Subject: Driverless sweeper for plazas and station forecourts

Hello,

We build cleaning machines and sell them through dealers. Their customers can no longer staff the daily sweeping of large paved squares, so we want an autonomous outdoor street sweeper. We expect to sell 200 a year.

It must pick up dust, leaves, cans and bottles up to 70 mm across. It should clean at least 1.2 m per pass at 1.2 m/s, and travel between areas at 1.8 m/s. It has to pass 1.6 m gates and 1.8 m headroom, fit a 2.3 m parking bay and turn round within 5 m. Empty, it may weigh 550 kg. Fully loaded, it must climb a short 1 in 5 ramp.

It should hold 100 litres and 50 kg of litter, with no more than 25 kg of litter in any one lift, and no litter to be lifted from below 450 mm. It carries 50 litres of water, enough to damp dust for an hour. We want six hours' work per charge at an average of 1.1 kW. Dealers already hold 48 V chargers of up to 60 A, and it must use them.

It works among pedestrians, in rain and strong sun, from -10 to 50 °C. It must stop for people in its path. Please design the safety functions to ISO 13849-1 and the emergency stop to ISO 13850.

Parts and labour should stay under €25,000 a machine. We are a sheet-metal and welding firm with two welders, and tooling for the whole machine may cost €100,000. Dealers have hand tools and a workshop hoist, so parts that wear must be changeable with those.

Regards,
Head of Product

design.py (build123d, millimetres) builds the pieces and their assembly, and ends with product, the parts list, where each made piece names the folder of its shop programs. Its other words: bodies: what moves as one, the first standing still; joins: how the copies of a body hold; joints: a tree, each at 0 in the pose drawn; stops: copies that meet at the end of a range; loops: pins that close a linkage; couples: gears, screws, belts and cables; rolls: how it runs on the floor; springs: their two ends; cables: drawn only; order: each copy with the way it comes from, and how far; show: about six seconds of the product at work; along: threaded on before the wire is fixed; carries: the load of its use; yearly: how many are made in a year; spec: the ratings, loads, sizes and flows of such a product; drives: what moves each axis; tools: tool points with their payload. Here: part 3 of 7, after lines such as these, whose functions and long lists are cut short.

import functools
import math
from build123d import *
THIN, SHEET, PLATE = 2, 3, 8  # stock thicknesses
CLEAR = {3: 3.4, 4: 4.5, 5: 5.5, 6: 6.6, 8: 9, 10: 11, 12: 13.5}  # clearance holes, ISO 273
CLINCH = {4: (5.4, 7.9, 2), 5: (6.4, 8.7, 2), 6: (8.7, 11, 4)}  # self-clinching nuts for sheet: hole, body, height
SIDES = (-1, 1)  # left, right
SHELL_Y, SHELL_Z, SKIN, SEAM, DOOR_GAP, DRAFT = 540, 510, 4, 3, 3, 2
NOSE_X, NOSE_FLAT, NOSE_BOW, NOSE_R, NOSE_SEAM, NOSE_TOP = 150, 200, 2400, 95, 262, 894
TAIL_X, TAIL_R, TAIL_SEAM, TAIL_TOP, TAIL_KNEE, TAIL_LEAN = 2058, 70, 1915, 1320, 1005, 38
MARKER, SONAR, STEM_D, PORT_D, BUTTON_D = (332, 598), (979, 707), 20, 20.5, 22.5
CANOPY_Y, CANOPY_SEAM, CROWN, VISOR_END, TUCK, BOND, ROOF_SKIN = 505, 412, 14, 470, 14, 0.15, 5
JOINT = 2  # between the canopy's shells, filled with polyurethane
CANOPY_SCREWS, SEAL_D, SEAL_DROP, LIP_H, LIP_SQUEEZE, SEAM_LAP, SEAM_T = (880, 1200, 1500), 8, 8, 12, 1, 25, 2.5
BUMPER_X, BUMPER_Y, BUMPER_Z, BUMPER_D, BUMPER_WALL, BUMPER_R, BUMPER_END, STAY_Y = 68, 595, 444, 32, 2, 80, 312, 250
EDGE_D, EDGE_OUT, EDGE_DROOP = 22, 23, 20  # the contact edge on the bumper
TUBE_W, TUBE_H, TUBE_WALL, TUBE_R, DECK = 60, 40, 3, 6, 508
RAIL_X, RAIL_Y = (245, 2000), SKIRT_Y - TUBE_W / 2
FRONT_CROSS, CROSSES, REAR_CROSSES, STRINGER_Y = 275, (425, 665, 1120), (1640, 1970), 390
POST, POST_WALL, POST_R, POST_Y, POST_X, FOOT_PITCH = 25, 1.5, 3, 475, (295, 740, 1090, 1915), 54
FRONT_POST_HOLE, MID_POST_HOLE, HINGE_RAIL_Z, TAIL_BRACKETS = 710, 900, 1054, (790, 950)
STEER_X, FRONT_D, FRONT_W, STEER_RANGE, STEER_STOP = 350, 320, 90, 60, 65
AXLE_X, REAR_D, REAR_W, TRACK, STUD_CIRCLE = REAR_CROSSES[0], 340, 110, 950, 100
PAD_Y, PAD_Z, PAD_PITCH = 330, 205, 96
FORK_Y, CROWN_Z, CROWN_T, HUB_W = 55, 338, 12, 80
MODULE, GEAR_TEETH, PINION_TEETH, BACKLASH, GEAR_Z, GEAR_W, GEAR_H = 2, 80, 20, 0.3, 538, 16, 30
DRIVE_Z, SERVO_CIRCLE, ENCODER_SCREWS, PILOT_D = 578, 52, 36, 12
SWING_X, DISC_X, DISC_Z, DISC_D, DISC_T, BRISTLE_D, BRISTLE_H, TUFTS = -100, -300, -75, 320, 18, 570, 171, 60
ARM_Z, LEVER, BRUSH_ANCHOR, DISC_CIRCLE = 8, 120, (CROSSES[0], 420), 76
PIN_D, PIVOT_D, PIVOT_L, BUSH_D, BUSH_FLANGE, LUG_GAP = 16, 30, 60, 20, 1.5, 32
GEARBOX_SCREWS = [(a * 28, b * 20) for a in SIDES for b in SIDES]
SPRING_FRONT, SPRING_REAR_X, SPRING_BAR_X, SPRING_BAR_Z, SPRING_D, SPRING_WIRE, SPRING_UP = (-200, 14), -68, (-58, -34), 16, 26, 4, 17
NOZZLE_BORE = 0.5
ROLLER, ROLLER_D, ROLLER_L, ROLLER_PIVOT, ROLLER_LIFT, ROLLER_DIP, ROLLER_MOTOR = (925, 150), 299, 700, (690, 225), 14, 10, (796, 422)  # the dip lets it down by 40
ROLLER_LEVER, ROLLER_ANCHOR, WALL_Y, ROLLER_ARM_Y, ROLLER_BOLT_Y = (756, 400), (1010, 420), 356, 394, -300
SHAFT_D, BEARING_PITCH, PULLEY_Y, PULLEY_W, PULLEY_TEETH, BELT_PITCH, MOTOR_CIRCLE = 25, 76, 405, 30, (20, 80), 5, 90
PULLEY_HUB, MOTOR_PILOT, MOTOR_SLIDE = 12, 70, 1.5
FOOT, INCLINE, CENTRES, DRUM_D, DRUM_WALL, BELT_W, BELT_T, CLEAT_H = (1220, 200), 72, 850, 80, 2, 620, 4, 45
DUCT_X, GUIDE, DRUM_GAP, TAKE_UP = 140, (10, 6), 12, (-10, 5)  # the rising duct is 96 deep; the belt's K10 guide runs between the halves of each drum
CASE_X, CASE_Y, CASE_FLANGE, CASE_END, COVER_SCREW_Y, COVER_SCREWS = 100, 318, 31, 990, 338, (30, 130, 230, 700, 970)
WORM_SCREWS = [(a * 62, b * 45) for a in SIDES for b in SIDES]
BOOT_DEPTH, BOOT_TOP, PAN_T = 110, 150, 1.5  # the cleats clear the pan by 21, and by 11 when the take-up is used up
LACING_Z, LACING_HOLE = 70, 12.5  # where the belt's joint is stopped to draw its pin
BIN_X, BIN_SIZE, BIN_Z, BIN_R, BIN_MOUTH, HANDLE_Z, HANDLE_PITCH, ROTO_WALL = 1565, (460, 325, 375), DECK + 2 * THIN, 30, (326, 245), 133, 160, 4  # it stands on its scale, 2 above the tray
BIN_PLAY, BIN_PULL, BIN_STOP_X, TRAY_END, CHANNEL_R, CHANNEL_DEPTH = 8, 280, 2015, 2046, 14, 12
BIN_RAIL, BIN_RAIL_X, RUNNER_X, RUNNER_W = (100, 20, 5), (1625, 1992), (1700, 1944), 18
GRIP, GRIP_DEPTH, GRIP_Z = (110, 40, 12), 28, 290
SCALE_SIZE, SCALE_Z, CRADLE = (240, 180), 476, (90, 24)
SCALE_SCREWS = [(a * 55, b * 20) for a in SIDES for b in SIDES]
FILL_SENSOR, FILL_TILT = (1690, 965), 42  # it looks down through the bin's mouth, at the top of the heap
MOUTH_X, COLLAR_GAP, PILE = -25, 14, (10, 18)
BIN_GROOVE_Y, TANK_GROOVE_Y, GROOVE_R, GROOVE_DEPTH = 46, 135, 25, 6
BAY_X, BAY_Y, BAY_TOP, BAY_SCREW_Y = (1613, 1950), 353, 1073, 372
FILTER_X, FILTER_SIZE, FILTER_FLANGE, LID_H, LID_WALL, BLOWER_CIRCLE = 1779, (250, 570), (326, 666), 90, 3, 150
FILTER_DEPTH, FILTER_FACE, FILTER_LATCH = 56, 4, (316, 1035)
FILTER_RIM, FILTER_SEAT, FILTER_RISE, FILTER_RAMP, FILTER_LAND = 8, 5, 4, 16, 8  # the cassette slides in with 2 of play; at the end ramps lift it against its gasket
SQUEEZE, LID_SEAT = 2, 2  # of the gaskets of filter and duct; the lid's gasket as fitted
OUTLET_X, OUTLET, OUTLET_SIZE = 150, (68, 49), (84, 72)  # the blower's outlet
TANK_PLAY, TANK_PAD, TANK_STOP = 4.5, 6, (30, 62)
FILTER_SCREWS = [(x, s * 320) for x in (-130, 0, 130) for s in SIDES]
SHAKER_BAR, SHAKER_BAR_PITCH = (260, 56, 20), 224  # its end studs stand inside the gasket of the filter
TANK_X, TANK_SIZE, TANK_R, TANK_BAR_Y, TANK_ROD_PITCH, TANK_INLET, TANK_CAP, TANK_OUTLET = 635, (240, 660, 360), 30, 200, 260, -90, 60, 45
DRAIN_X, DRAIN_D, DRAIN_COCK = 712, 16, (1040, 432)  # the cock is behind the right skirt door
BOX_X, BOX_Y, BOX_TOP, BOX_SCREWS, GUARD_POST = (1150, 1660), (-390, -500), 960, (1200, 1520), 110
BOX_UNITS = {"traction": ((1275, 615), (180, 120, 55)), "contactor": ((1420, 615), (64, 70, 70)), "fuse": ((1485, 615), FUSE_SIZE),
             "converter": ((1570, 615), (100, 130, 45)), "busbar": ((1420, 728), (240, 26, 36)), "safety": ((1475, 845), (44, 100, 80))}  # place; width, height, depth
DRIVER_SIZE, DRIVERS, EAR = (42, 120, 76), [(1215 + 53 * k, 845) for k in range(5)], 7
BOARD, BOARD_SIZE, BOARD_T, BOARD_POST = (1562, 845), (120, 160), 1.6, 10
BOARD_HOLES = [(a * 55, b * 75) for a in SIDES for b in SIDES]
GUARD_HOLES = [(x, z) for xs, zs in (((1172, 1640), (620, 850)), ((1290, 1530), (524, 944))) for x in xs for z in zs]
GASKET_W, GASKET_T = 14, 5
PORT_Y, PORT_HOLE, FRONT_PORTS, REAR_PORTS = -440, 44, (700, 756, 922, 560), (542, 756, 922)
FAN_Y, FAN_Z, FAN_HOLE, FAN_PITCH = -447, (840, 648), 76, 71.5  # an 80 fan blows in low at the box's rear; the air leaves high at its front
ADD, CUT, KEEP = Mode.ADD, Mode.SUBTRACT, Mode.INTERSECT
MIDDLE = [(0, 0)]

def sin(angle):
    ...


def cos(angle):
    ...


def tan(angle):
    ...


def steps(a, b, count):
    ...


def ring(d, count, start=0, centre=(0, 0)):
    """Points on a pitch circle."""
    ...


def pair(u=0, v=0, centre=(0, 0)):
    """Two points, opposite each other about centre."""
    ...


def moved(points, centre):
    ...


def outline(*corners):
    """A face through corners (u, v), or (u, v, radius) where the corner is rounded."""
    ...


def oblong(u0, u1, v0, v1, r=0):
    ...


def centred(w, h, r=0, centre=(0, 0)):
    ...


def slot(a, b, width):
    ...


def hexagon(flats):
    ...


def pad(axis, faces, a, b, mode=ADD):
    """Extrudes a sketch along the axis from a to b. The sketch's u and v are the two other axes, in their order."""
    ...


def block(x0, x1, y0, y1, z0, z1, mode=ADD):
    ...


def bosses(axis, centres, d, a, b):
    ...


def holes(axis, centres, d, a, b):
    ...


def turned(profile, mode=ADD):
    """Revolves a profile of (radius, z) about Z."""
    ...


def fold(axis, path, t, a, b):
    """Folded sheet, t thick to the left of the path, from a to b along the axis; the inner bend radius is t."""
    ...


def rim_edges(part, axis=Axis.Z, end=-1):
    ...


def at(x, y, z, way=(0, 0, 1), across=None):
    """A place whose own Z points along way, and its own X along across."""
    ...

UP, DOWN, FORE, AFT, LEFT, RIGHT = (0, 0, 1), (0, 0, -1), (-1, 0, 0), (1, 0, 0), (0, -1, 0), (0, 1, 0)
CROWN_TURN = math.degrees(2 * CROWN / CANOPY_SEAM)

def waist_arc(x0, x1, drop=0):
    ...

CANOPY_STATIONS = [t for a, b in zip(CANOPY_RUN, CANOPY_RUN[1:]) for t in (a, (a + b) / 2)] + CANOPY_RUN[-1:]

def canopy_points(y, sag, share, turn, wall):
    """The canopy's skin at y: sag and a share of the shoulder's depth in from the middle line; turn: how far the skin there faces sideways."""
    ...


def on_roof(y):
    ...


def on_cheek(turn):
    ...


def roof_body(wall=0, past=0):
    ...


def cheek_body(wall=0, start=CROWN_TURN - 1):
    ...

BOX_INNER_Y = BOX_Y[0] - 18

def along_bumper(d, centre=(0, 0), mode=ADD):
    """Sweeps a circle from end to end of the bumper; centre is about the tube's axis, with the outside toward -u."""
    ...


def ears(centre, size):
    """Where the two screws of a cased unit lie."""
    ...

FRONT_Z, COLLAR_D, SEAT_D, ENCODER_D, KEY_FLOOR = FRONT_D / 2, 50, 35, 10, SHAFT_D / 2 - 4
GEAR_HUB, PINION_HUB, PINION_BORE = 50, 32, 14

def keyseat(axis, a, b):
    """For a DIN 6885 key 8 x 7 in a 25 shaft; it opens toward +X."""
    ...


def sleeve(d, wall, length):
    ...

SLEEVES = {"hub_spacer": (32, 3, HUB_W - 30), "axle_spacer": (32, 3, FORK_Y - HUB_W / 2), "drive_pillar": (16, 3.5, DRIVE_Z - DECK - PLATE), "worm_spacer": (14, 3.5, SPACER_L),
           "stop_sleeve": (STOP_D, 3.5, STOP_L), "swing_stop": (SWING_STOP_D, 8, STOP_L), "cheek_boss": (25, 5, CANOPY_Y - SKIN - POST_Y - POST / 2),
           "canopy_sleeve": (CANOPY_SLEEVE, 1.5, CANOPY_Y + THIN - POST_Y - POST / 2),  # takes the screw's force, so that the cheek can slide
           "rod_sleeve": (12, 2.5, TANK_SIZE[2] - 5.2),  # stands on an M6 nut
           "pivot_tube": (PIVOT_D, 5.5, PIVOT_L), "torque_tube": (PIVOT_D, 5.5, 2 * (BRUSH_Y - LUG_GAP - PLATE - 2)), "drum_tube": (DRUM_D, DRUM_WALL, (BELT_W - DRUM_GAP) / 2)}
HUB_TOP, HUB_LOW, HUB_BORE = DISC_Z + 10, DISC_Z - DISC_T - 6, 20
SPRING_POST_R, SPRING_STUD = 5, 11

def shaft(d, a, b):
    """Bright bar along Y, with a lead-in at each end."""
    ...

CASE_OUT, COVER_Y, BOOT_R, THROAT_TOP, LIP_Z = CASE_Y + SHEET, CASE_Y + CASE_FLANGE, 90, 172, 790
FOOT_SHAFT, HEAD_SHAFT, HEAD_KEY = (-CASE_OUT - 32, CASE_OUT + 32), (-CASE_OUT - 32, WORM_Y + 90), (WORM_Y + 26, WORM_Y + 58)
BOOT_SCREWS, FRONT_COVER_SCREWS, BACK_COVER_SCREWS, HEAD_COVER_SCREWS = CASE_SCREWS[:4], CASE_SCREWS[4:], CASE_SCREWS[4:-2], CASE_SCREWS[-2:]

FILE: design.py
def make_head_cover():
    with BuildPart() as part:
        fold("Y", [(-DUCT_X - THIN - 4, CASE_END), (CASE_X, CASE_END), (CASE_X, CASE_END - 38)], THIN, -COVER_Y, COVER_Y)
        holes("X", HEAD_COVER_SCREWS, CLEAR[6], CASE_X, CASE_X + THIN)
    return part.part


def make_back_cover():
    """Runs up from the boot pan, and ends in a lip over the bins."""
    with BuildPart() as part:
        fold("Y", [(CASE_X + 48, LIP_Z), (CASE_X, LIP_Z), (CASE_X, BOOT_TOP + 0.5)], THIN, -COVER_Y, COVER_Y)
        holes("X", BACK_COVER_SCREWS, CLEAR[6], CASE_X, CASE_X + THIN)
    return part.part


def make_boot_pan():
    """Wraps the foot for the cleats to scoop. After four wing screws it drops away with its grit, and lays the belt's joint bare."""
    with BuildPart() as part:
        fold("Y", [(CASE_X, BOOT_TOP), (CASE_X, -BOOT_DEPTH, BOOT_R), (-CASE_X, -BOOT_DEPTH, BOOT_R), (-CASE_X, -2)], PAN_T, -COVER_Y, COVER_Y)
        holes("X", BOOT_SCREWS, CLEAR[6] + 1, CASE_X, CASE_X + PAN_T)
        holes("Z", [(0, y) for y in steps(-280, 280, 8)], 8, -BOOT_DEPTH - PAN_T, -BOOT_DEPTH)  # drains
    return part.part


def make_worm_spacer():
    return sleeve(*SLEEVES["worm_spacer"])


def make_drum_tube():
    return sleeve(*SLEEVES["drum_tube"])


def make_drum_disc():
    d = DRUM_D - 2 * DRUM_WALL - 0.4
    return sleeve(d, (d - SHAFT_D - 0.2) / 2, PLATE)


def make_foot_shaft():
    with BuildPart() as part:
        shaft(SHAFT_D, *FOOT_SHAFT)
    return part.part


def make_head_shaft():
    with BuildPart() as part:
        shaft(SHAFT_D, *HEAD_SHAFT)
        keyseat("Y", *HEAD_KEY)
    return part.part


# ---------------------------------------------------------------- bin, dust filter, water and electrics

BIN_MIDDLE, COLLAR_Z = BIN_X + BIN_SIZE[0] / 2, BIN_Z + BIN_SIZE[2] + COLLAR_GAP
MOUTH, GRIP_OPENING = centred(*BIN_MOUTH, 30, (MOUTH_X, 0)), centred(*GRIP, (0, GRIP_Z))
BIN_Y, FILTER_Z = (BIN_SIZE[1] + BIN_PLAY) / 2, BAY_TOP - THIN
FILTER_END, FILTER_RAIL_L = BAY_X[1] - FILTER_X, BAY_X[1] - 3 * THIN - FILTER_X + FILTER_SIZE[0] / 2
FILTER_TRACK, FILTER_BACK = -FILTER_SEAT - FILTER_DEPTH - FILTER_RISE, FILTER_END - 21  # the rails' face under the roof; the end of the pleats
SCALES = pair(0, BIN_Y, (sum(REAR_CROSSES) / 2, 0))
CHANNEL_END = BIN_STOP_X + 4.3 - BIN_PULL - BIN_MIDDLE
BLOWER_SCREWS, BLOWER_EYE, FILLER_D, SHAKER_Y, SHAKER_PITCH, LID_PORT = ring(BLOWER_CIRCLE, 4, 45), 110, 80, -200, 80, 12.5
SHAKER_STUDS = pair(SHAKER_PITCH / 2) + pair(SHAKER_BAR_PITCH / 2)


def hollow_box(size, r, groove_y, wall):
    """A rotomoulded body, standing on z = 0, less wall; two grooves run round it and stiffen its flats."""
    out = GROOVE_R - GROOVE_DEPTH
    with BuildPart() as part:
        pad("Z", centred(size[0] - 2 * wall, size[1] - 2 * wall), wall, size[2] - wall)
        fillet(part.edges(), r - wall)
        for s in SIDES:
            path = Pos(0, s * groove_y, size[2] / 2) * Plane.XZ.location * centred(size[0] + 2 * out, size[2] + 2 * out, r + out).outer_wire()
            sweep(Face(Wire.make_circle(GROOVE_R + wall, Plane(path @ 0, z_dir=path % 0))), path, mode=CUT)
    return part.part


def tank_body(wall=0):
    return hollow_box(TANK_SIZE, TANK_R, TANK_GROOVE_Y, wall)


def bin_body(wall=0):
    """The channel in its floor runs over the tray's stop; at the channel's end the bin is lifted off."""
    r, length = CHANNEL_R + wall, BIN_SIZE[0]
    with BuildPart() as part:
        add(hollow_box(BIN_SIZE, BIN_R, BIN_GROOVE_Y, wall))
        capsule = Face(Wire([Edge.make_three_point_arc((-r, 0), (-r * cos(45), -r * sin(45)), (0, -r)), *Wire.make_polygon([(0, -r), (length, -r), (length, 0), (-r, 0)], close=False).edges()]))
        add(Pos(CHANNEL_END, 0, CHANNEL_DEPTH - CHANNEL_R) * Rot(90, 0, 0) * Solid.revolve(capsule, 360, Axis.X), mode=CUT)
        fillet([e for e in part.edges(Select.NEW) if abs(e.center().Y) > 1 or e.center().X < CHANNEL_END], 7 - wall)
    return part.part


def make_bin():
    """Holds 25 kg. It is drawn out by its handle, and carried by a grip in each side, over its middle."""
    with BuildPart() as part:
        add(bin_body())
        add(bin_body(ROTO_WALL), mode=CUT)
        pad("Z", MOUTH, BIN_SIZE[2] - 16, BIN_SIZE[2], CUT)
        pad("Y", GRIP_OPENING, -BIN_SIZE[1], BIN_SIZE[1], CUT)
        holes("X", pair(HANDLE_PITCH / 2, 0, (0, HANDLE_Z)), CLEAR[8], 0, BIN_SIZE[0])
    return part.part


def make_bin_tray():
    y, front, rear = BIN_Y + BIN_SIZE[1] / 2 + BIN_PLAY + THIN, BIN_X - THIN, TRAY_END
    with BuildPart() as part:
        fold("X", [(-y, DECK + 50), (-y, DECK), (y, DECK), (y, DECK + 50)], THIN, front + 2 * THIN, rear)
        fold("Y", [(front, DECK + 50), (front, DECK), (front + 40, DECK)], THIN, 8 - y, y - 8)
        pad("Z", [centred(SCALE_SIZE[0] + 10, SCALE_SIZE[1] + 10, 30, centre) for centre in SCALES], DECK, DECK + THIN, CUT)
        pad("Z", centred(32, 80, 6, (rear, 0)), DECK, DECK + THIN, CUT)  # for the door's cam
        holes("Z", pair(0, BIN_Y, (BIN_STOP_X, 0)), CLEAR[8], DECK, DECK + THIN)
    return part.part


def make_bin_rail():
    """Lies in a groove of a bin's floor, and keeps the bin in its lane."""
    with BuildPart() as part:
        pad("Z", centred(*BIN_RAIL[:2], 9), 0, BIN_RAIL[2])
    return part.part


def make_bin_runner():
    """Lies over a bin's shoulder, and holds its front down when it is drawn out to the stop."""
    with BuildPart() as part:
        pad("Z", oblong(*RUNNER_X, -RUNNER_W / 2, RUNNER_W / 2, 4), -SKIN, 0)
    return part.part


def make_scale_cradle():
    y, h, x = CRADLE[0] / 2, CRADLE[1] - THIN, (REAR_CROSSES[1] - REAR_CROSSES[0] - TUBE_W) / 2
    with BuildPart() as part:
        fold("X", [(-y, h), (-y, -THIN), (y, -THIN), (y, h)], THIN, -x, x)
        holes("Z", SCALE_SCREWS, CLEAR[6], -THIN, 0)
        holes("Z", pair(x - 30), 30, -THIN, 0)  # drains
    return part.part


def make_bin_bay():
    """Closes the room over the bins; its front edges lie beside the elevator's back."""
    knee, rear = BIN_Z + BIN_SIZE[2] + 10, REAR_CROSSES[1] + 20
    with BuildPart() as part:
        fold("X", [(BAY_Y + 32, DECK + THIN), (BAY_Y, DECK + THIN), (BAY_Y, BAY_TOP), (-BAY_Y, BAY_TOP), (-BAY_Y, DECK + THIN), (-BAY_Y - 32, DECK + THIN)], THIN, BIN_X - 10, rear)
        pad("Y", outline((BIN_X - 10, knee), (BAY_X[0], BAY_TOP - 10), (BAY_X[0], 1200), (BIN_X - 10, 1200)), -400, 400, CUT)
        pad("Y", oblong(BAY_X[1] - 2 * THIN, 2200, knee - 40, 1200, 6), -400, 400, CUT)
        fold("Y", [(BAY_X[1], knee), (BAY_X[1], BAY_TOP), (BAY_X[1] - 30, BAY_TOP)], THIN, 8 - BAY_Y, BAY_Y - 8)
        x, y = FILTER_SIZE[0] / 2 - FILTER_RIM, FILTER_SIZE[1] / 2 - FILTER_RIM
        pad("Z", [oblong(FILTER_X - x, FILTER_X + x, a, b, 4) for a, b in ((-y, SHAKER_Y - 24), (SHAKER_Y + 24, y))], FILTER_Z, BAY_TOP, CUT)  # the shaker's bar lies on the bridge between them
        holes("Z", moved(SHAKER_STUDS, (FILTER_X, SHAKER_Y)), 5, FILTER_Z, BAY_TOP)
        block(BAY_X[1] - 3 * THIN, BAY_X[1], -y - 11, y + 11, FILTER_Z + FILTER_TRACK - THIN, BAY_TOP, CUT)  # the filter slides in here
        holes("X", pair(FILTER_LATCH[0], 0, (0, FILTER_LATCH[1])), CLINCH[6][0], BAY_X[1] - THIN, BAY_X[1])
        holes("Y", [(POST_X[3], z) for z in TAIL_BRACKETS], 12, -BAY_Y, BAY_Y)  # a driver reaches the tail's screws through them
        holes("Y", [FILL_SENSOR], PORT_D, -BAY_Y, BAY_Y)
        holes("Z", moved(FILTER_SCREWS, (FILTER_X, 0)), CLINCH[6][0], BAY_TOP - THIN, BAY_TOP)
        holes("Z", [(x, s * BAY_SCREW_Y) for x in REAR_CROSSES for s in SIDES], CLEAR[6], DECK, DECK + THIN)
    return part.part


def make_bay_floor():
    """Shuts the bay off above the bins, so that the blower draws through the elevator."""
    with BuildPart() as part:
        pad("Z", oblong(BIN_X - 8, BAY_X[1] - THIN, THIN - BAY_Y, BAY_Y - THIN), COLLAR_Z, COLLAR_Z + THIN)
        pad("Z", [Pos(BIN_MIDDLE, s * BIN_Y) * MOUTH for s in SIDES], COLLAR_Z, COLLAR_Z + THIN, CUT)
    return part.part


def make_bin_divider():
    """A ridge that sheds the litter into the two bins."""
    y = BIN_Y - BIN_MOUTH[1] / 2 - 2
    with BuildPart() as part:
        fold("X", [(-y, 0), (14 - y, 0), (0, y - 14), (y - 14, 0), (y, 0)], THIN, BAY_X[0], BAY_X[1] - 3 * THIN)
    return part.part


def make_filter_rail():
    y, low = FILTER_SIZE[1] / 2 + 2 * THIN, FILTER_TRACK - THIN
    with BuildPart() as part:
        fold("X", [(y - 18, low), (y, low), (y, 0)], THIN, -FILTER_RAIL_L / 2, FILTER_RAIL_L / 2)
    return part.part


def make_filter_step():
    """Lies on the front end of a rail; the cassette's nose rides up on it."""
    with BuildPart() as part:
        pad("Z", oblong(0, FILTER_RISE + FILTER_RAMP + FILTER_LAND, -6, 6, 2), 0, FILTER_RISE)
    return part.part


def make_shaker_bar():
    """A channel that carries the shaker across the opening over the filter."""
    x, y, h = SHAKER_BAR[0] / 2, SHAKER_BAR[1] / 2, SHAKER_BAR[2]
    with BuildPart() as part:
        fold("X", [(-y, h), (-y, 0), (y, 0), (y, h)], THIN, -x, x)
        holes("Z", SHAKER_STUDS, CLEAR[5], 0, THIN)
    return part.part


def lid_body(wall=0, brim=0):
    """The filter lid down to z = -20, less wall."""
    with BuildPart() as part:
        with BuildSketch(Plane.XY.offset(LID_WALL - wall)):
            RectangleRounded(FILTER_SIZE[0] + 30 - 2 * wall, FILTER_SIZE[1] + 30 - 2 * wall, 40 - wall)
        extrude(amount=LID_H - LID_WALL, taper=8)
        fillet(rim_edges(part), 14 - wall)
        pad("Z", centred(FILTER_FLANGE[0] + brim, FILTER_FLANGE[1] + brim), -20, LID_WALL - wall)
        fillet([e for e in part.edges().filter_by_position(Axis.Z, LID_WALL - wall - 0.01, LID_WALL - wall + 0.01) if abs(e.center().X) < 150 and abs(e.center().Y) < 320], 2 + wall)
    return part.part


def make_filter_lid():
    with BuildPart() as part:
        add(lid_body())
        add(lid_body(LID_WALL, 20), mode=CUT)
        holes("Z", FILTER_SCREWS, CLEAR[6], 0, LID_WALL)
        holes("Z", BLOWER_SCREWS, CLEAR[6], LID_H - 10, LID_H)
        holes("Z", MIDDLE, BLOWER_EYE, LID_H - 10, LID_H)
        holes("Z", [(0, SHAKER_Y)], LID_PORT, LID_H - 10, LID_H)
    return part.part


def make_water_tank():
    with BuildPart() as part:
        add(tank_body())
        add(tank_body(ROTO_WALL), mode=CUT)
        holes("Z", [(0, TANK_INLET)], STEM_D, TANK_SIZE[2] - 10, TANK_SIZE[2])
        holes("Z", [(0, TANK_CAP)], FILLER_D, TANK_SIZE[2] - 10, TANK_SIZE[2])
        holes("Y", [(0, TANK_OUTLET)], STEM_D, 0, TANK_SIZE[1])
        holes("Z", [(DRAIN_X - TANK_X, 0)], DRAIN_D, 0, 10)
    return part.part


def make_rod_sleeve():
    return sleeve(*SLEEVES["rod_sleeve"])


def make_tank_stop():
    with BuildPart() as part:
        w, h = TANK_STOP[0] / 2, TANK_STOP[1]
        pad("X", outline((-w, 0), (w, 0), (w, h, 4), (-w, h, 4)), 0, PLATE)
    return part.part


def make_tank_bar():
    with BuildPart() as part:
        fold("X", [(-24, 20), (-24, 0), (24, 0), (24, 20)], SHEET, -TANK_ROD_PITCH / 2 - 14, TANK_ROD_PITCH / 2 + 14)
        holes("Z", pair(TANK_ROD_PITCH / 2), CLEAR[6], 0, SHEET)
    return part.part


BOX_FACE = BOX_Y[0] - SHEET
UNIT_SCREWS = [p for centre, size in BOX_UNITS.values() for p in ears(centre, size)] + [p for centre in DRIVERS for p in ears(centre, DRIVER_SIZE)]
BOX_FEET = [(x, y) for x in BOX_SCREWS for y in (BOX_INNER_Y, -RAIL_Y)]
FAN_SCREWS = [(a * FAN_PITCH / 2, b * FAN_PITCH / 2) for a in SIDES for b in SIDES]


@functools.cache
def make_electrical_box():
    (x0, x1), (back, front), bend = BOX_X, BOX_Y, 2 * SHEET
    with BuildPart() as part:
        fold("X", [(front, DECK), (back, DECK), (back, BOX_TOP), (front, BOX_TOP)], SHEET, x0 + bend, x1 - bend)
        fold("Z", [(x1, front), (x1, back), (x0, back), (x0, front)], SHEET, DECK + bend, BOX_TOP - bend)
        holes("Y", UNIT_SCREWS, CLINCH[4][0], BOX_FACE, back)
        holes("Y", GUARD_HOLES, CLINCH[5][0], BOX_FACE, back)
        holes("Y", moved(BOARD_HOLES, BOARD), 3, BOX_FACE, back)
        holes("Z", BOX_FEET, CLEAR[6], DECK, DECK + SHEET)
        holes("X", [(PORT_Y, z) for z in FRONT_PORTS], PORT_HOLE, x0, x0 + SHEET)
        holes("X", [(PORT_Y, z) for z in REAR_PORTS], PORT_HOLE, x1 - SHEET, x1)
        for x, z in zip((x0, x1 - SHEET), FAN_Z):
            holes("X", [(FAN_Y, z)], FAN_HOLE, x, x + SHEET)
            holes("X", moved(FAN_SCREWS, (FAN_Y, z)), CLINCH[4][0], x, x + SHEET)
    return part.part


def guard_outline(inset=0):
    return oblong(BOX_X[0] - 4 + inset, BOX_X[1] + 4 - inset, DECK + 0.5 + inset, BOX_TOP + 4 - inset, 3)


def make_box_guard():
    """The box's lid; it squeezes its gasket on to the rim until it seats on the posts."""
    with BuildPart() as part:
        pad("Y", guard_outline(), -SHEET, 0)
        holes("Y", GUARD_HOLES, CLEAR[5], -SHEET, 0)
    return part.part


def make_controller_board():
    with BuildPart() as part:
        pad("Z", centred(*BOARD_SIZE), 0, BOARD_T)
        holes("Z", BOARD_HOLES, 3.2, 0, BOARD_T)
    return part.part


# ---------------------------------------------------------------- standard parts

HEADS = {3: (5.5, 2.5), 4: (7, 3), 5: (8.5, 4), 6: (10, 5), 8: (13, 6), 10: (16, 8)}  # ISO 4762: head, key
BUTTONS = {4: (7.6, 2.2, 2.5), 5: (9.5, 2.75, 3), 6: (10.5, 3.3, 4), 8: (14, 4.4, 5)}  # ISO 7380: head, height, key
HEXES = {5: (8, 4.7, 6.2), 6: (10, 5.2, 7), 8: (13, 6.8, 9.2), 10: (16, 8.4, 11.4), 12: (18, 10.8, 14.4)}  # ISO 4032: flats, height, height with nylon


def shank(d, length):
    return [(0, -length), (d / 2 - 0.5, -length), (d / 2, 0.5 - length), (d / 2, 0)]


@functools.cache
def cap_screw(d, length):
    head, key = HEADS[d]
    with BuildPart() as part:
        turned([*shank(d, length), (head / 2, 0), (head / 2, 0.9 * d), (0.45 * head, d), (0, d)])
        pad("Z", hexagon(key), 0.45 * d, d, CUT)
    return part.part


@functools.cache
def button_screw(d, length):
    head, height, key = BUTTONS[d]
    with BuildPart() as part:
        turned([*shank(d, length), (head / 2, 0), (head / 2, 0.15 * height), (0.45 * head, 0.4 * height), (0.23 * head, height), (0, height)])
        pad("Z", hexagon(key), 0.4 * height, height, CUT)
    return part.part


@functools.cache
def hex_bolt(d, length):
    with BuildPart() as part:
        turned([*shank(d, length), (0, 0)])
        pad("Z", hexagon(HEXES[d][0]), 0, {8: 5.3, 10: 6.4, 12: 7.5}[d])
    return part.part


@functools.cache
def set_screw(d, length):
    with BuildPart() as part:
        turned([*shank(d, length), (0, 0)])
        pad("Z", hexagon(d / 2), -min(3, length / 2), 0, CUT)
    return part.part


@functools.cache
def nut(d, nylon=False):
    flats, height, tall = HEXES[d]
    with BuildPart() as part:
        pad("Z", hexagon(flats), 0, height)
        if nylon:
            bosses("Z", MIDDLE, 0.9 * flats, height, tall)
        holes("Z", MIDDLE, d, 0, tall)
    return part.part


@functools.cache
def revolved(*profile):
    with BuildPart() as part:
        turned(profile)
    return part.part


def washer(bore, d, t):
    return revolved((bore / 2, 0), (d / 2, 0), (d / 2, t), (bore / 2, t))


def bearing_ring(seat, play):
    """6205: the inner ring with its row of balls, or the outer ring with its raceway and seals."""
    land, crest = 17 + play, 23 + play
    return revolved((seat / 2, 0), (land, 0), (land, 3.5 - play), (crest, 3.5 - play, 3.5), (crest, 11.5 + play, 3.5), (land, 11.5 + play), (land, 15), (seat / 2, 15))


def clinch_nut(d):
    hole, body, height = CLINCH[d]
    return revolved((d / 2, -0.9), (hole / 2, -0.9), (hole / 2, 0), (body / 2, 0), (body / 2, height), (d / 2, height))


def coach_bolt():
    """ISO 8678 M8 x 25."""
    with BuildPart() as part:
        turned([*shank(8, 25), (10, 0), (10, 1), (6, 3.8, 8), (0, 4.8)])
        pad("Z", centred(8.4, 8.4), -2.8, 0)
    return part.part

def bin_seal():
    (width, height), (length, breadth) = PILE, BIN_MOUTH
    with BuildPart() as part:
        pad("Z", centred(length + 2 * width, breadth + 2 * width, 30 + width, (MOUTH_X, 0)), -height, 0)
        pad("Z", MOUTH, -height, 0, CUT)
    return part.part


def canopy_seal():
    """Follows the upper edge of a white side."""
    path = Plane.XZ * waist_arc(NOSE_SEAM + 2, TAIL_SEAM - 1, SEAL_DROP)
    with BuildPart() as part:
        sweep(Face(Wire.make_circle(SEAL_D / 2, Plane(path @ 0, z_dir=path % 0))), path)
    return part.part


def lip_seal(inside, x0, x1, top):
    """Bonded inside the upper edge of the nose or the tail; drawn as the room that it fills."""
    with BuildPart() as part:
        block(x0, x1, -600, 600, top - LIP_H, top - 0.5)
        add(inside, mode=KEEP)
        for body in (cheek_body(LIP_SQUEEZE), cheek_body(LIP_SQUEEZE).mirror(Plane.XZ), roof_body(LIP_SQUEEZE)):
            add(body, mode=CUT)
    return part.part


def seam_tape():
    """Laps the joint of the right cheek with roof and visor, from inside."""
    def section(place, behind_visor):
        y, sag, share, turn = place
        edges = [[a if a.X < VISOR_END else b for a, b in zip(*(canopy_points(y, sag + t + more, share, turn, SKIN) for more in (0, behind_visor)))][2:-2] for t in (0, SEAM_T)]
        return Wire([*(Edge.make_spline(points, parameters=CANOPY_STATIONS[2:-2]) for points in edges), *(Edge.make_line(edges[0][k], edges[1][k]) for k in (0, -1))])

    sections = [section(on_roof(CANOPY_SEAM - far), ROOF_SKIN - SKIN) for far in (SEAM_LAP, JOINT)] + [section(on_cheek(CROWN_TURN + turn), 0) for turn in (1, 8, 15)]
    with BuildPart() as part:
        add(Solid.make_loft(sections, ruled=True))
    return part.part


def visor_tape():
    """Laps the joint of visor and roof."""
    y = CANOPY_SEAM - SEAM_LAP - 1
    with BuildPart() as part:
        for wall, x0, x1 in ((SKIN, VISOR_END - SEAM_LAP, VISOR_END), (ROOF_SKIN, VISOR_END, VISOR_END + SEAM_LAP)):
            add(roof_body(wall, 8) & Pos(x0, -y, 1200) * Solid.make_box(x1 - x0, 2 * y, 400))
        add(roof_body(ROOF_SKIN + SEAM_T, 16), mode=CUT)
    return part.part


def contact_edge():
    middle, hollow = ((-far * cos(EDGE_DROOP), -far * sin(EDGE_DROOP)) for far in (EDGE_OUT, EDGE_OUT + 2))
    with BuildPart() as part:
        along_bumper(EDGE_D, middle)
        along_bumper(BUMPER_D, mode=CUT)
        along_bumper(EDGE_D - 10, hollow, CUT)
    return part.part


def box_gasket():
    with BuildPart() as part:
        pad("Y", guard_outline(), 0, GASKET_T)
        pad("Y", guard_outline(GASKET_W), 0, GASKET_T, CUT)
    return part.part


def corner_bead():
    """Fills a folded corner of the electrical box."""
    with BuildPart() as part:
        pad("Y", outline((0, 0), (2 * SHEET, 0), (2 * SHEET, SHEET), (12, SHEET), (SHEET, 12), (SHEET, 2 * SHEET), (0, 2 * SHEET)), BOX_Y[1], BOX_Y[0])
        add(Pos(-BOX_X[0], 0, -DECK) * make_electrical_box(), mode=CUT)
    return part.part


def membrane_grommet(hole=PORT_HOLE, lip=3):
    """Each cable is pushed through its own pinhole, which closes round it."""
    with BuildPart() as part:
        add(grommet(SHEET, hole, hole - 6, lip))
        bosses("Z", MIDDLE, hole - 2, 1, 2)
    return part.part


def sponge_frame(w, h, width, t):
    """Sponge strip laid round an opening."""
    with BuildPart() as part:
        pad("Z", centred(w + 2 * width, h + 2 * width, width), 0, t)
        pad("Z", centred(w, h), 0, t, CUT)
    return part.part


def lid_gasket():
    with BuildPart() as part:
        pad("Z", centred(*FILTER_FLANGE), 0, LID_SEAT + 1)
        pad("Z", centred(FILTER_SIZE[0] + 36, FILTER_SIZE[1] + 36, 43), 0, LID_SEAT + 1, CUT)
        holes("Z", FILTER_SCREWS, CLEAR[8], 0, LID_SEAT + 1)
    return part.part


def wing_screw(length):
    """DIN 316 M6."""
    with BuildPart() as part:
        turned([*shank(6, length), (6.5, 0), (5, 8), (0, 8)])
        pad("Y", outline((-5, 2), (5, 2), (18, 10, 4), (14, 19, 4), (0, 7), (-14, 19, 4), (-18, 10, 4)), -1.2, 1.2)
    return part.part


def brick(w, h, t, r):
    with BuildPart() as part:
        pad("Z", centred(w, h, r), 0, t)
    return part.part


def parallel_key(length):
    """DIN 6885 A, 8 x 7, along Z, as it lies in a 25 shaft."""
    with BuildPart() as part:
        pad("X", slot((0, 4), (0, length - 4), 8), KEY_FLOOR, KEY_FLOOR + 7)
    return part.part


CLIPS = {5: (4, 9, 0.7), 10: (8, 16, 1)}  # DIN 6799, by the pin: groove, outside, thickness


def e_clip(pin):
    groove, d, t = CLIPS[pin]
    with BuildPart() as part:
        add(washer(groove, d, t))
        block(0, d, -0.42 * groove, 0.42 * groove, 0, t, CUT)
    return part.part


def tube_plug():
    with BuildPart() as part:
        pad("Z", centred(TUBE_W, TUBE_H, TUBE_R), 0, 3)
        pad("Z", centred(TUBE_W - 2 * TUBE_WALL, TUBE_H - 2 * TUBE_WALL, TUBE_R - TUBE_WALL), -12, 0)
        pad("Z", centred(TUBE_W - 10, TUBE_H - 10, 2), -12, 0, CUT)
    return part.part


def round_plug():
    r = BUMPER_D / 2 - BUMPER_WALL + 0.04
    return revolved((0, -14), (r, -14), (r, 0), (BUMPER_D / 2, 0), (BUMPER_D / 2, 7, 6), (0, 8))


def grommet(t, hole=PORT_HOLE, bore=PORT_HOLE - 6, lip=3):
    r = hole / 2
    return revolved((bore / 2, -2), (r + lip, -2), (r + lip, 0), (r, 0), (r, t), (r + lip, t), (r + lip, t + 2), (bore / 2, t + 2))


def hex_post(flats, length, d, stud):
    """A male and female spacer, standing on z = 0."""
    with BuildPart() as part:
        pad("Z", hexagon(flats), 0, length)
        bosses("Z", MIDDLE, d, -stud, 0)
        holes("Z", MIDDLE, d, length - min(2.4 * d, length - 2), length)
    return part.part


def spring_post():
    """The spring hooks into its eye from +X."""
    with BuildPart() as part:
        turned([(0, -SPRING_STUD), (4, -SPRING_STUD), (4, 0), (3.5, SPRING_UP - 5), (0, SPRING_UP - 5)])
        pad("Y", oblong(-4, 12, SPRING_UP - 7.5, SPRING_UP + 7.5, 4), -2, 2)
        holes("Y", [(SPRING_POST_R - 0.7, SPRING_UP)], 6, -2, 2)
        pad("Z", hexagon(13), 0, 3)
    return part.part


def panel_nut(d, flats, height):
    with BuildPart() as part:
        pad("Z", hexagon(flats), -height, 0)
        holes("Z", MIDDLE, d, -height, 0)
    return part.part


# ---------------------------------------------------------------- bought units

def tyre(d, w, seat, lugs):
    r, h = d / 2, w / 2
    tread = [p for y in (-w / 6, w / 6) for p in ((r, y - 3), (r - 5, y - 3), (r - 5, y + 3), (r, y + 3))]
    with BuildPart() as part:
        turned([(seat, 12 - h), (seat + 9, 12 - h), (seat + 22, -h, 12), (r, -h, 22), *tread, (r, h, 22), (seat + 22, h, 12), (seat + 9, h - 12), (seat, h - 12)])
        add([Rot(0, 0, 360 * (k + s / 4) / lugs) * Pos(r - 13, -4, s * (h - 10) - 10) * Solid.make_box(14, 8, 20) for k in range(lugs) for s in SIDES], mode=CUT)
    return part.part


RIM_SEAT, RIM_DISC, HUB_FACE = 88, 6, 14


def rear_rim():
    h, r = REAR_W / 2 - 12, RIM_SEAT
    with BuildPart() as part:
        turned([(r - 4, -h - 4), (r + 8, -h - 4), (r + 8, -h), (r, -h), (r, h), (r + 8, h), (r + 8, h + 4), (r - 4, h + 4), (r - 4, HUB_FACE + 14), (r - 18, HUB_FACE + RIM_DISC), (30.2, HUB_FACE + RIM_DISC),
                (30.2, HUB_FACE), (r - 16, HUB_FACE), (r - 4, HUB_FACE + 7)])
        holes("Z", ring(STUD_CIRCLE, 4, 45), CLEAR[10], 0, 40)
    return part.part


def front_rim():
    h, r, hub, seat = FRONT_W / 2 - 12, RIM_SEAT + 12, HUB_W / 2, (52 - 0.012) / 2  # M7
    return revolved((seat, -hub), (34, -hub), (34, -5), (r - 5, -3), (r - 5, -h), (r, -h), (r, h), (r - 5, h), (r - 5, 3), (34, 5), (34, hub),
                    (seat, hub), (seat, hub - 15), (22, hub - 15), (22, 15 - hub), (seat, 15 - hub))


AXLE_Z, HUB_Y, AXLE_MOTOR = REAR_D / 2, TRACK / 2 + HUB_FACE, (138, 48)
AXLE_MOTOR_END, AXLE_BRAKE_END = -270, -320


def transaxle():
    """About the axle's middle."""
    with BuildPart() as part:
        bosses("Y", MIDDLE, 56, -HUB_Y + 20, HUB_Y - 20)
        bosses("Y", MIDDLE, 168, -50, 50)
        bosses("Y", MIDDLE, 184, -8, 8)
        pad("Y", slot((0, 0), AXLE_MOTOR, 124), -36, 36)
        bosses("Y", [AXLE_MOTOR], 128, AXLE_MOTOR_END, -36)
        bosses("Y", [AXLE_MOTOR], 104, AXLE_BRAKE_END, AXLE_MOTOR_END)
        pad("Y", centred(70, 30, 4, (AXLE_MOTOR[0], AXLE_MOTOR[1] + 70)), -190, -120)
        for s in SIDES:
            bosses("Y", MIDDLE, 88, s * (HUB_Y - 80), s * (HUB_Y - 14))
            pad("Z", centred(PAD_PITCH + 28, 50, 6, (0, s * PAD_Y)), PAD_Z - AXLE_Z - 12, PAD_Z - AXLE_Z)
            holes("Z", pair(PAD_PITCH / 2, 0, (0, s * PAD_Y)), CLEAR[10], 0, PAD_Z)
            holes("Y", MIDDLE, 30.1, s * 40, s * HUB_Y)
    return part.part


def half_shaft():
    with BuildPart() as part:
        turned([(0, 40.2), (15, 40.2), (15, HUB_Y - 13.8), (64, HUB_Y - 13.8), (64, HUB_Y), (30, HUB_Y), (30, HUB_Y + 10), (18, HUB_Y + 12), (16, HUB_Y + 22), (0, HUB_Y + 22)])
        bosses("Z", ring(STUD_CIRCLE, 4, 45), 10, HUB_Y, HUB_Y + 20)
    return part.part


def lock_nut():
    with BuildPart() as part:
        turned([(SEAT_D / 2, 0), (22, 0), (26, 2), (26, 8), (SEAT_D / 2, 8)])
        add([Rot(0, 0, 90 * k) * Pos(24, -2.5, 0) * Solid.make_box(4, 5, 8) for k in range(4)], mode=CUT)
    return part.part


def servo_case():
    with BuildPart() as part:
        bosses("Z", MIDDLE, 36, -4, 0)
        bosses("Z", MIDDLE, 62, 0, 66)
        pad("Z", centred(60, 60, 6), 66, 214)  # motor and spring brake
        bosses("Z", MIDDLE, 54, 214, 240)
        block(-14, 14, -44, -30, 140, 172)
        holes("Z", MIDDLE, PINION_BORE + 0.1, -4, 30)
        holes("Z", ring(SERVO_CIRCLE, 4, 45), 5, 0, 12)
    return part.part


def keyed_shaft(d, key_w, key_out, low, high, key):
    with BuildPart() as part:
        turned([(0, low), (d / 2 - 0.5, low), (d / 2, low + 0.5), (d / 2, high), (0, high)])
        block(0, d / 2 + key_out, -key_w / 2, key_w / 2, *key)
    return part.part


SERVO_TAP = 13  # DIN 332 DS M5


def servo_shaft():
    with BuildPart() as part:
        add(keyed_shaft(PINION_BORE - 0.02, 4.96, 2, 0, DRIVE_Z + PLATE + 29.9 - GEAR_Z, (2, GEAR_H - 2)))
        holes("Z", MIDDLE, 5, 0, SERVO_TAP)
    return part.part


def encoder_case():
    with BuildPart() as part:
        bosses("Z", MIDDLE, 58, 0, 28)
        pad("Z", slot((0, -ENCODER_SCREWS), (0, ENCODER_SCREWS), 14), 0, 2)
        holes("Z", MIDDLE, 18.2, 0, 28)
        holes("Z", pair(0, ENCODER_SCREWS), CLEAR[4], 0, 2)
    return part.part


ROTOR_SCREW_Z = 33


def encoder_rotor():
    with BuildPart() as part:
        turned([(ENCODER_D / 2 + 0.01, 1), (9, 1), (9, 37), (ENCODER_D / 2 + 0.01, 37)])
        holes("Y", [(0, ROTOR_SCREW_Z)], 4, 0, 10)
    return part.part


GEARBOX_LOW = HUB_TOP + 3


def brush_gearmotor():
    """About the disc's axis."""
    with BuildPart() as part:
        pad("Z", centred(80, 66, 8), GEARBOX_LOW, ARM_Z)
        bosses("X", [(0, -31)], 58, 40, 158)
        holes("Z", MIDDLE, 26.2, GEARBOX_LOW, -20)
        holes("Z", GEARBOX_SCREWS, 6, ARM_Z - 14, ARM_Z)
    return part.part


def brush_shaft():
    with BuildPart() as part:
        add(keyed_shaft(HUB_BORE - 0.04, 5.96, 2.5, HUB_LOW + 1, HUB_TOP, (HUB_LOW + 4, HUB_TOP - 3)))
        bosses("Z", MIDDLE, 26, HUB_TOP, -20.1)
        holes("Z", MIDDLE, 8, HUB_LOW, HUB_LOW + 22)
    return part.part


def brush_disc():
    r, low = DISC_D / 2, DISC_Z - DISC_T
    with BuildPart() as part:
        turned([(20.2, low), (r, low), (r, DISC_Z - 6), (r - 8, DISC_Z), (20.2, DISC_Z)])
        holes("Z", ring(DISC_CIRCLE, 3), 6, low, low + 15.5)
    return part.part


def bristles():
    r, tip, top, low = DISC_D / 2, BRISTLE_D / 2, DISC_Z - DISC_T, DISC_Z - BRISTLE_H
    with BuildPart() as part:
        turned([(r - 44, top), (r, top), (tip, low + 25), (tip - 23, low), (tip - 80, low)])
        gap = Solid.extrude(Plane.XZ * Pos(0, 0, -2) * outline((r - 8, top - 6), (tip + 5, top - 6), (tip + 5, low - 1), (tip - 62, low - 1)), (0, -4, 0))
        add([Rot(0, 0, 360 * k / TUFTS) * gap for k in range(TUFTS)], mode=CUT)
    return part.part


def nozzle():
    with BuildPart() as part:
        turned([(2, -20), (3.5, -20), (4, -9), (5, -9), (5, 0), (6, 0), (6, 70), (9, 70), (9, 88), (5, 96), (NOZZLE_BORE / 2, 96), (NOZZLE_BORE / 2, 90), (2, 90)])
        pad("Z", hexagon(17), 0, 7)
        holes("Z", MIDDLE, 4, 0, 7)
    return part.part


EYE_W, EYE_SLOT = 24, PLATE + 0.6


def clevis(way, depth):
    pad("Y", outline((-12 * way, -12, 11), ((depth + 6) * way, -12), ((depth + 6) * way, 12), (-12 * way, 12, 11)), -EYE_W / 2, EYE_W / 2)
    block(-13 * way, depth * way, -EYE_SLOT / 2, EYE_SLOT / 2, -13, 13, CUT)
    holes("Y", MIDDLE, 10.1, -EYE_W, EYE_W)


def actuator_case():
    """About its pin; the rod runs out along +X."""
    with BuildPart() as part:
        clevis(1, 24)
        pad("X", slot((0, 0), (38, 0), 42), 30, 62)
        bosses("X", MIDDLE, 34, 62, 160)
        bosses("X", [(38, 0)], 38, 62, 156)
        holes("X", MIDDLE, 20.1, 36, 160)
    return part.part


def actuator_rod():
    with BuildPart() as part:
        clevis(-1, 50)
        bosses("X", MIDDLE, 20, -180, -56)
    return part.part


def clevis_pin(d, grip):
    groove, _, t = CLIPS[d]
    r, near, far, end = d / 2, -grip - 0.2, -grip - 0.25 - t, -grip - 4
    return revolved((0, end), (r - 0.5, end), (r, end + 0.5), (r, far), (groove / 2, far), (groove / 2, near), (r, near), (r, 0), (0.7 * d, 0), (0.7 * d, 0.3 * d), (0, 0.3 * d))


def bush():
    return revolved((PIN_D / 2 + 0.04, -20), (BUSH_D / 2 + 0.03, -20), (BUSH_D / 2 + 0.03, 0), (13.5, 0), (13.5, BUSH_FLANGE), (PIN_D / 2 + 0.04, BUSH_FLANGE))


FLANGE_T, RING_SCREW_Z = 11, 25


def flange_housing():
    """SBLF205: 95 long, its bolts 76 apart along X."""
    with BuildPart() as part:
        for end in pair(BEARING_PITCH / 2):
            pad("Z", band((0, 0), 32, end, 9.5), 0, FLANGE_T)
        bosses("Z", MIDDLE, 56, 0, 20)
        holes("Z", MIDDLE, 34.1, 0, 20)
        holes("Z", pair(BEARING_PITCH / 2), CLEAR[8], 0, FLANGE_T)
    return part.part


def flange_ring():
    with BuildPart() as part:
        turned([(SHAFT_D / 2, 1), (17, 1), (17, 29), (SHAFT_D / 2, 29)])
        holes("Y", [(0, RING_SCREW_Z)], 6, 0, 20)
    return part.part


CORE_D, ROWS, ROW_PARTS = 84, 6, 4


def roller_brush():
    """Rows of bristles, staggered in a V, on a ribbed core."""
    part_l, r = ROLLER_L / ROW_PARTS, ROLLER_D / 2
    with BuildPart() as part:
        bosses("Y", MIDDLE, CORE_D, -ROLLER_L / 2, ROLLER_L / 2)
        for k in range(ROW_PARTS):
            turn = 30 + 14 * (abs(k - (ROW_PARTS - 1) / 2) < 1)
            row = outline((CORE_D / 2 - 4, -7), (r - 1, -16), (r, 0), (r - 1, 16), (CORE_D / 2 - 4, 7))
            pad("Y", [Rot(0, 0, turn + 360 * j / ROWS) * row for j in range(ROWS)], k * part_l - ROLLER_L / 2 + 1, (k + 1) * part_l - ROLLER_L / 2 - 1)
        holes("Y", MIDDLE, SHAFT_D + 0.2, -ROLLER_L / 2, ROLLER_L / 2)
        holes("X", [(ROLLER_BOLT_Y, 0)], 8, -CORE_D / 2, 0)
        holes("X", [(ROLLER_BOLT_Y, 0)], CLEAR[8], 0, 22)
        holes("X", [(ROLLER_BOLT_Y, 0)], 15, 22, CORE_D / 2)
    return part.part


PULLEY_R = [n * BELT_PITCH / (2 * math.pi) - 0.57 for n in PULLEY_TEETH]
MOTOR_SHAFT_D = 14


def roller_motor():
    with BuildPart() as part:
        pad("Z", centred(80, 80, 9), -15, 0)
        bosses("Z", MIDDLE, 79, -150, -15)
        bosses("Z", MIDDLE, 72, -176, -150)
        bosses("Z", MIDDLE, MOTOR_PILOT, 0, 3)
        holes("Z", MIDDLE, MOTOR_SHAFT_D + 0.1, -30, 3)
        holes("Z", ring(MOTOR_CIRCLE, 4, 45), 6, -14, 0)
    return part.part


def pulley(k, bore, key_w, key_to):
    """HTD 5M; the small one has flanges. The hub with its set screw stands outboard."""
    r, hub = PULLEY_R[k], bore + 2 * 8
    with BuildPart() as part:
        bosses("Z", MIDDLE, 2 * r, 0, PULLEY_W)
        holes("Z", ring(2 * r - 0.8, PULLEY_TEETH[k]), 3, 0, PULLEY_W)
        for z in (0, PULLEY_W - 1.5) if k == 0 else ():
            bosses("Z", MIDDLE, 2 * r + 8, z, z + 1.5)
        bosses("Z", MIDDLE, hub, PULLEY_W, PULLEY_W + PULLEY_HUB)
        holes("Z", MIDDLE, bore, 0, PULLEY_W + PULLEY_HUB)
        block(0, key_to, -key_w / 2, key_w / 2, 0, PULLEY_W + PULLEY_HUB, CUT)
        holes("Y", [(0, PULLEY_W + PULLEY_HUB / 2)], 6, 0, hub)
    return part.part


def band(a, ra, b, rb):
    """The face that a belt round two wheels encloses."""
    a, b = Vector(*a), Vector(*b)
    along = (b - a).normalized()
    tilt = math.degrees(math.acos((ra - rb) / (b - a).length))
    p, q = along.rotate(Axis.Z, tilt), along.rotate(Axis.Z, -tilt)
    return Face(Wire([Edge.make_three_point_arc(a + p * ra, a - along * ra, a + q * ra), Edge.make_line(a + q * ra, b + q * rb),
                      Edge.make_three_point_arc(b + q * rb, b + along * rb, b + p * rb), Edge.make_line(b + p * rb, a + p * ra)]))


def roller_belt():
    with BuildPart() as part:
        for grow, mode in ((1.8, ADD), (0.02, CUT)):
            pad("Y", band(ROLLER_MOTOR, PULLEY_R[0] + grow, ROLLER, PULLEY_R[1] + grow), PULLEY_Y + 2.5, PULLEY_Y + PULLEY_W - 2.5, mode)
    return part.part


def elevator_belt():
    """A new belt is laced to the old one, which pulls it in. The guide inside it is drawn square."""
    r, inside = DRUM_D / 2 + BELT_T, DRUM_D / 2 + 0.02
    with BuildPart() as part:
        for radius, width, mode in ((r, BELT_W, ADD), (inside, BELT_W, CUT), (r - 1, GUIDE[0], ADD), (inside - GUIDE[1], GUIDE[0], CUT)):
            pad("Y", band((0, 0), radius, (0, CENTRES), radius), -width / 2, width / 2, mode)
        pad("Y", [centred(CLEAT_H + 1, 8, 0, (s * (r + CLEAT_H / 2 - 0.5), z)) for z in steps(20, CENTRES - 20, 4) for s in SIDES], 12 - BELT_W / 2, BELT_W / 2 - 12)
        block(r - 1, r + 1, -BELT_W / 2, BELT_W / 2, LACING_Z - 12, LACING_Z + 12)
    return part.part


def worm_gearmotor():
    """About the head shaft, its flange on y = 0."""
    with BuildPart() as part:
        pad("Y", centred(146, 112, 10), 0, 6)
        pad("Y", oblong(-48, 48, -70, 50, 12), 6, 76)
        bosses("Z", [(0, 42)], 76, -230, -70)
        holes("Y", MIDDLE, 45.1, 0, 76)
        holes("Y", WORM_SCREWS, CLEAR[6], 0, 6)
    return part.part


SLEEVE_SCREW_Y = 83


def worm_sleeve():
    with BuildPart() as part:
        bosses("Y", MIDDLE, 45, 0.5, 90)
        holes("Y", MIDDLE, SHAFT_D + 0.04, 0, 90)
        block(0, SHAFT_D / 2 + 3.3, 0, 90, -4.02, 4.02, CUT)
        holes("Z", [(0, SLEEVE_SCREW_Y)], 6, 0, 25)
    return part.part


def panel_filter():
    """A cassette with a face plate, a grip, a ramp under its nose and one under its rear; one pleat in three is drawn."""
    front, y, face, low = -FILTER_SIZE[0] / 2, FILTER_SIZE[1] / 2, FILTER_END + FILTER_FACE, -FILTER_DEPTH
    pleats = [(v, -6 if k % 2 else 4 + low) for k, v in enumerate(steps(FILTER_RIM - y, y - FILTER_RIM, 56))]
    nose, heel = front + FILTER_RISE + FILTER_RAMP, front + FILTER_RAIL_L - FILTER_LAND
    with BuildPart() as part:
        pad("Y", outline((front, 0), (front, low + FILTER_RISE * (nose - front) / FILTER_RAMP), (nose, low), (heel - FILTER_RAMP, low), (heel, low - FILTER_RISE), (FILTER_END, low - FILTER_RISE), (FILTER_END, 0)), -y, y)
        block(front + FILTER_RIM, FILTER_BACK, FILTER_RIM - y, y - FILTER_RIM, low - FILTER_RISE, 0, CUT)
        pad("X", outline(*pleats, *[(v, z + 4) for v, z in pleats[::-1]]), front + FILTER_RIM, FILTER_BACK)
        pad("X", oblong(-FILTER_LATCH[0] - 16, FILTER_LATCH[0] + 16, low - FILTER_RISE - 10, FILTER_SEAT + 6, 6), FILTER_END, face)
        fold("Y", [(face, -24), (face + 24, -24), (face + 24, -44)], 4, -60, 60)
        pad("X", [slot((v, z), (v, z + FILTER_RISE), CLEAR[6]) for v, z in pair(FILTER_LATCH[0], 0, (0, FILTER_LATCH[1] - FILTER_Z + FILTER_SEAT))], FILTER_END, face, CUT)  # the screws draw it up the ramps
    return part.part


def footed_motor(pitch, d, length, hole):
    """A small motor, pump or valve that lies along X on a foot with two holes."""
    with BuildPart() as part:
        pad("Z", centred(pitch + 16, d * 0.8, 4), 0, 3)
        block(-length / 4, length / 4, -d / 4, d / 4, 3, d / 2)
        bosses("X", [(0, d / 2 + 6)], d, -length / 2, length / 2 - 16)
        pad("X", centred(d, d, 6, (0, d / 2 + 6)), length / 2 - 16, length / 2)
        holes("Z", pair(pitch / 2), CLEAR[hole], 0, 3)
    return part.part


def blower_case():
    with BuildPart() as part:
        bosses("Z", MIDDLE, 226, 0, 88)
        for rim, start in ((SHEET, 0), (10, OUTLET_X - SHEET)):
            pad("X", centred(OUTLET_SIZE[0] + 2 * rim, OUTLET_SIZE[1] + 2 * rim, 0, OUTLET), start, OUTLET_X)
        bosses("Z", MIDDLE, 104, 88, 150)
        holes("Z", MIDDLE, 220, 13, 85)
        pad("X", centred(*OUTLET_SIZE, 0, OUTLET), 0, OUTLET_X, CUT)
        pad("Z", [centred(3, 2, 0, (OUTLET_X - 1.5, y)) for y in steps(35, 101, 7)], 13, 85)  # finger guard
        holes("Z", MIDDLE, BLOWER_EYE, 0, 13)
        holes("Z", MIDDLE, 14.1, 85, 120)
        holes("Z", BLOWER_SCREWS, 6, 0, 11)
    return part.part


def blower_wheel():
    with BuildPart() as part:
        bosses("Z", MIDDLE, 190, 78, 81)
        bosses("Z", MIDDLE, 14, 78, 119.9)
        pad("Z", [Rot(0, 0, 40 * k) * outline((48, 0), (50, -1), (84, 42), (82, 43)) for k in range(9)], 18, 78)
    return part.part


def bin_handle():
    with BuildPart() as part:
        pad("Y", oblong(-HANDLE_PITCH / 2 - 10, HANDLE_PITCH / 2 + 10, -20, 44, 16), -10, 10)
        pad("Y", [oblong(10 - HANDLE_PITCH / 2, HANDLE_PITCH / 2 - 10, -20, 30, 8)], -10, 10, CUT)
        block(-200, 200, -10, 10, -20, 0, CUT)
        holes("Z", pair(HANDLE_PITCH / 2), 8, 0, 16)
    return part.part


def bin_grip():
    """About the wall's outer face; the bead round its cup snaps behind the wall."""
    w, h, r = GRIP

    def ring_at(z, out):
        return Pos(0, 0, z) * centred(w + 2 * out, h + 2 * out, r + out)

    with BuildPart() as part:
        loft([ring_at(-GRIP_DEPTH, -1), ring_at(-ROTO_WALL - 1.5, 0.5), ring_at(-ROTO_WALL - 0.5, 0), ring_at(0, 0)], ruled=True)
        loft([ring_at(0, 8), ring_at(0.6, 8), ring_at(2, 4)], ruled=True)
        extrude(ring_at(2, -3.5), amount=GRIP_DEPTH - 0.5, dir=DOWN, mode=CUT)
    return part.part


def bin_scale():
    top = BIN_Z - SCALE_Z
    with BuildPart() as part:
        pad("Z", centred(*SCALE_SIZE, 25), top - 6, top)
        chamfer(rim_edges(part), 2.5)
        pad("Z", centred(130, 30), 0, top - 6)
        pad("Z", centred(134, 60, 5), 0, 14)
        holes("Z", SCALE_SCREWS, 6, 0, 12)
    return part.part


def fill_sensor():
    """Its back on z = 0; Y is up."""
    h, depth = 16, 38
    with BuildPart() as part:
        pad("X", outline((-h, 0), (h, 0), (h, depth, 2), (-h, depth - 2 * h * tan(FILL_TILT), 2)), -h, h)
        add(at(0, 0, depth - h * tan(FILL_TILT) - 1, (0, -sin(FILL_TILT), cos(FILL_TILT))) * Solid.make_cylinder(11, 3))
        bosses("Z", MIDDLE, STEM_D, -16, 0)
    return part.part


def air_filter(depth):
    """A flange for an 80 fan, and a barrel under a slotted cap that twists off; fan and mat inside aren't drawn."""
    with BuildPart() as part:
        pad("Z", centred(FAN_PITCH + 16, FAN_PITCH + 16, 6), 0, SHEET)
        bosses("Z", MIDDLE, FAN_HOLE + 6, 0, depth)
        holes("Z", MIDDLE, FAN_HOLE, 0, depth - THIN)
        pad("Z", [centred(2 * math.sqrt((FAN_HOLE / 2 - 3) ** 2 - v ** 2), 6, 2, (0, v)) for v in steps(-28, 28, 7)], depth - THIN, depth, CUT)
        holes("Z", FAN_SCREWS, CLEAR[4], 0, SHEET)
    return part.part
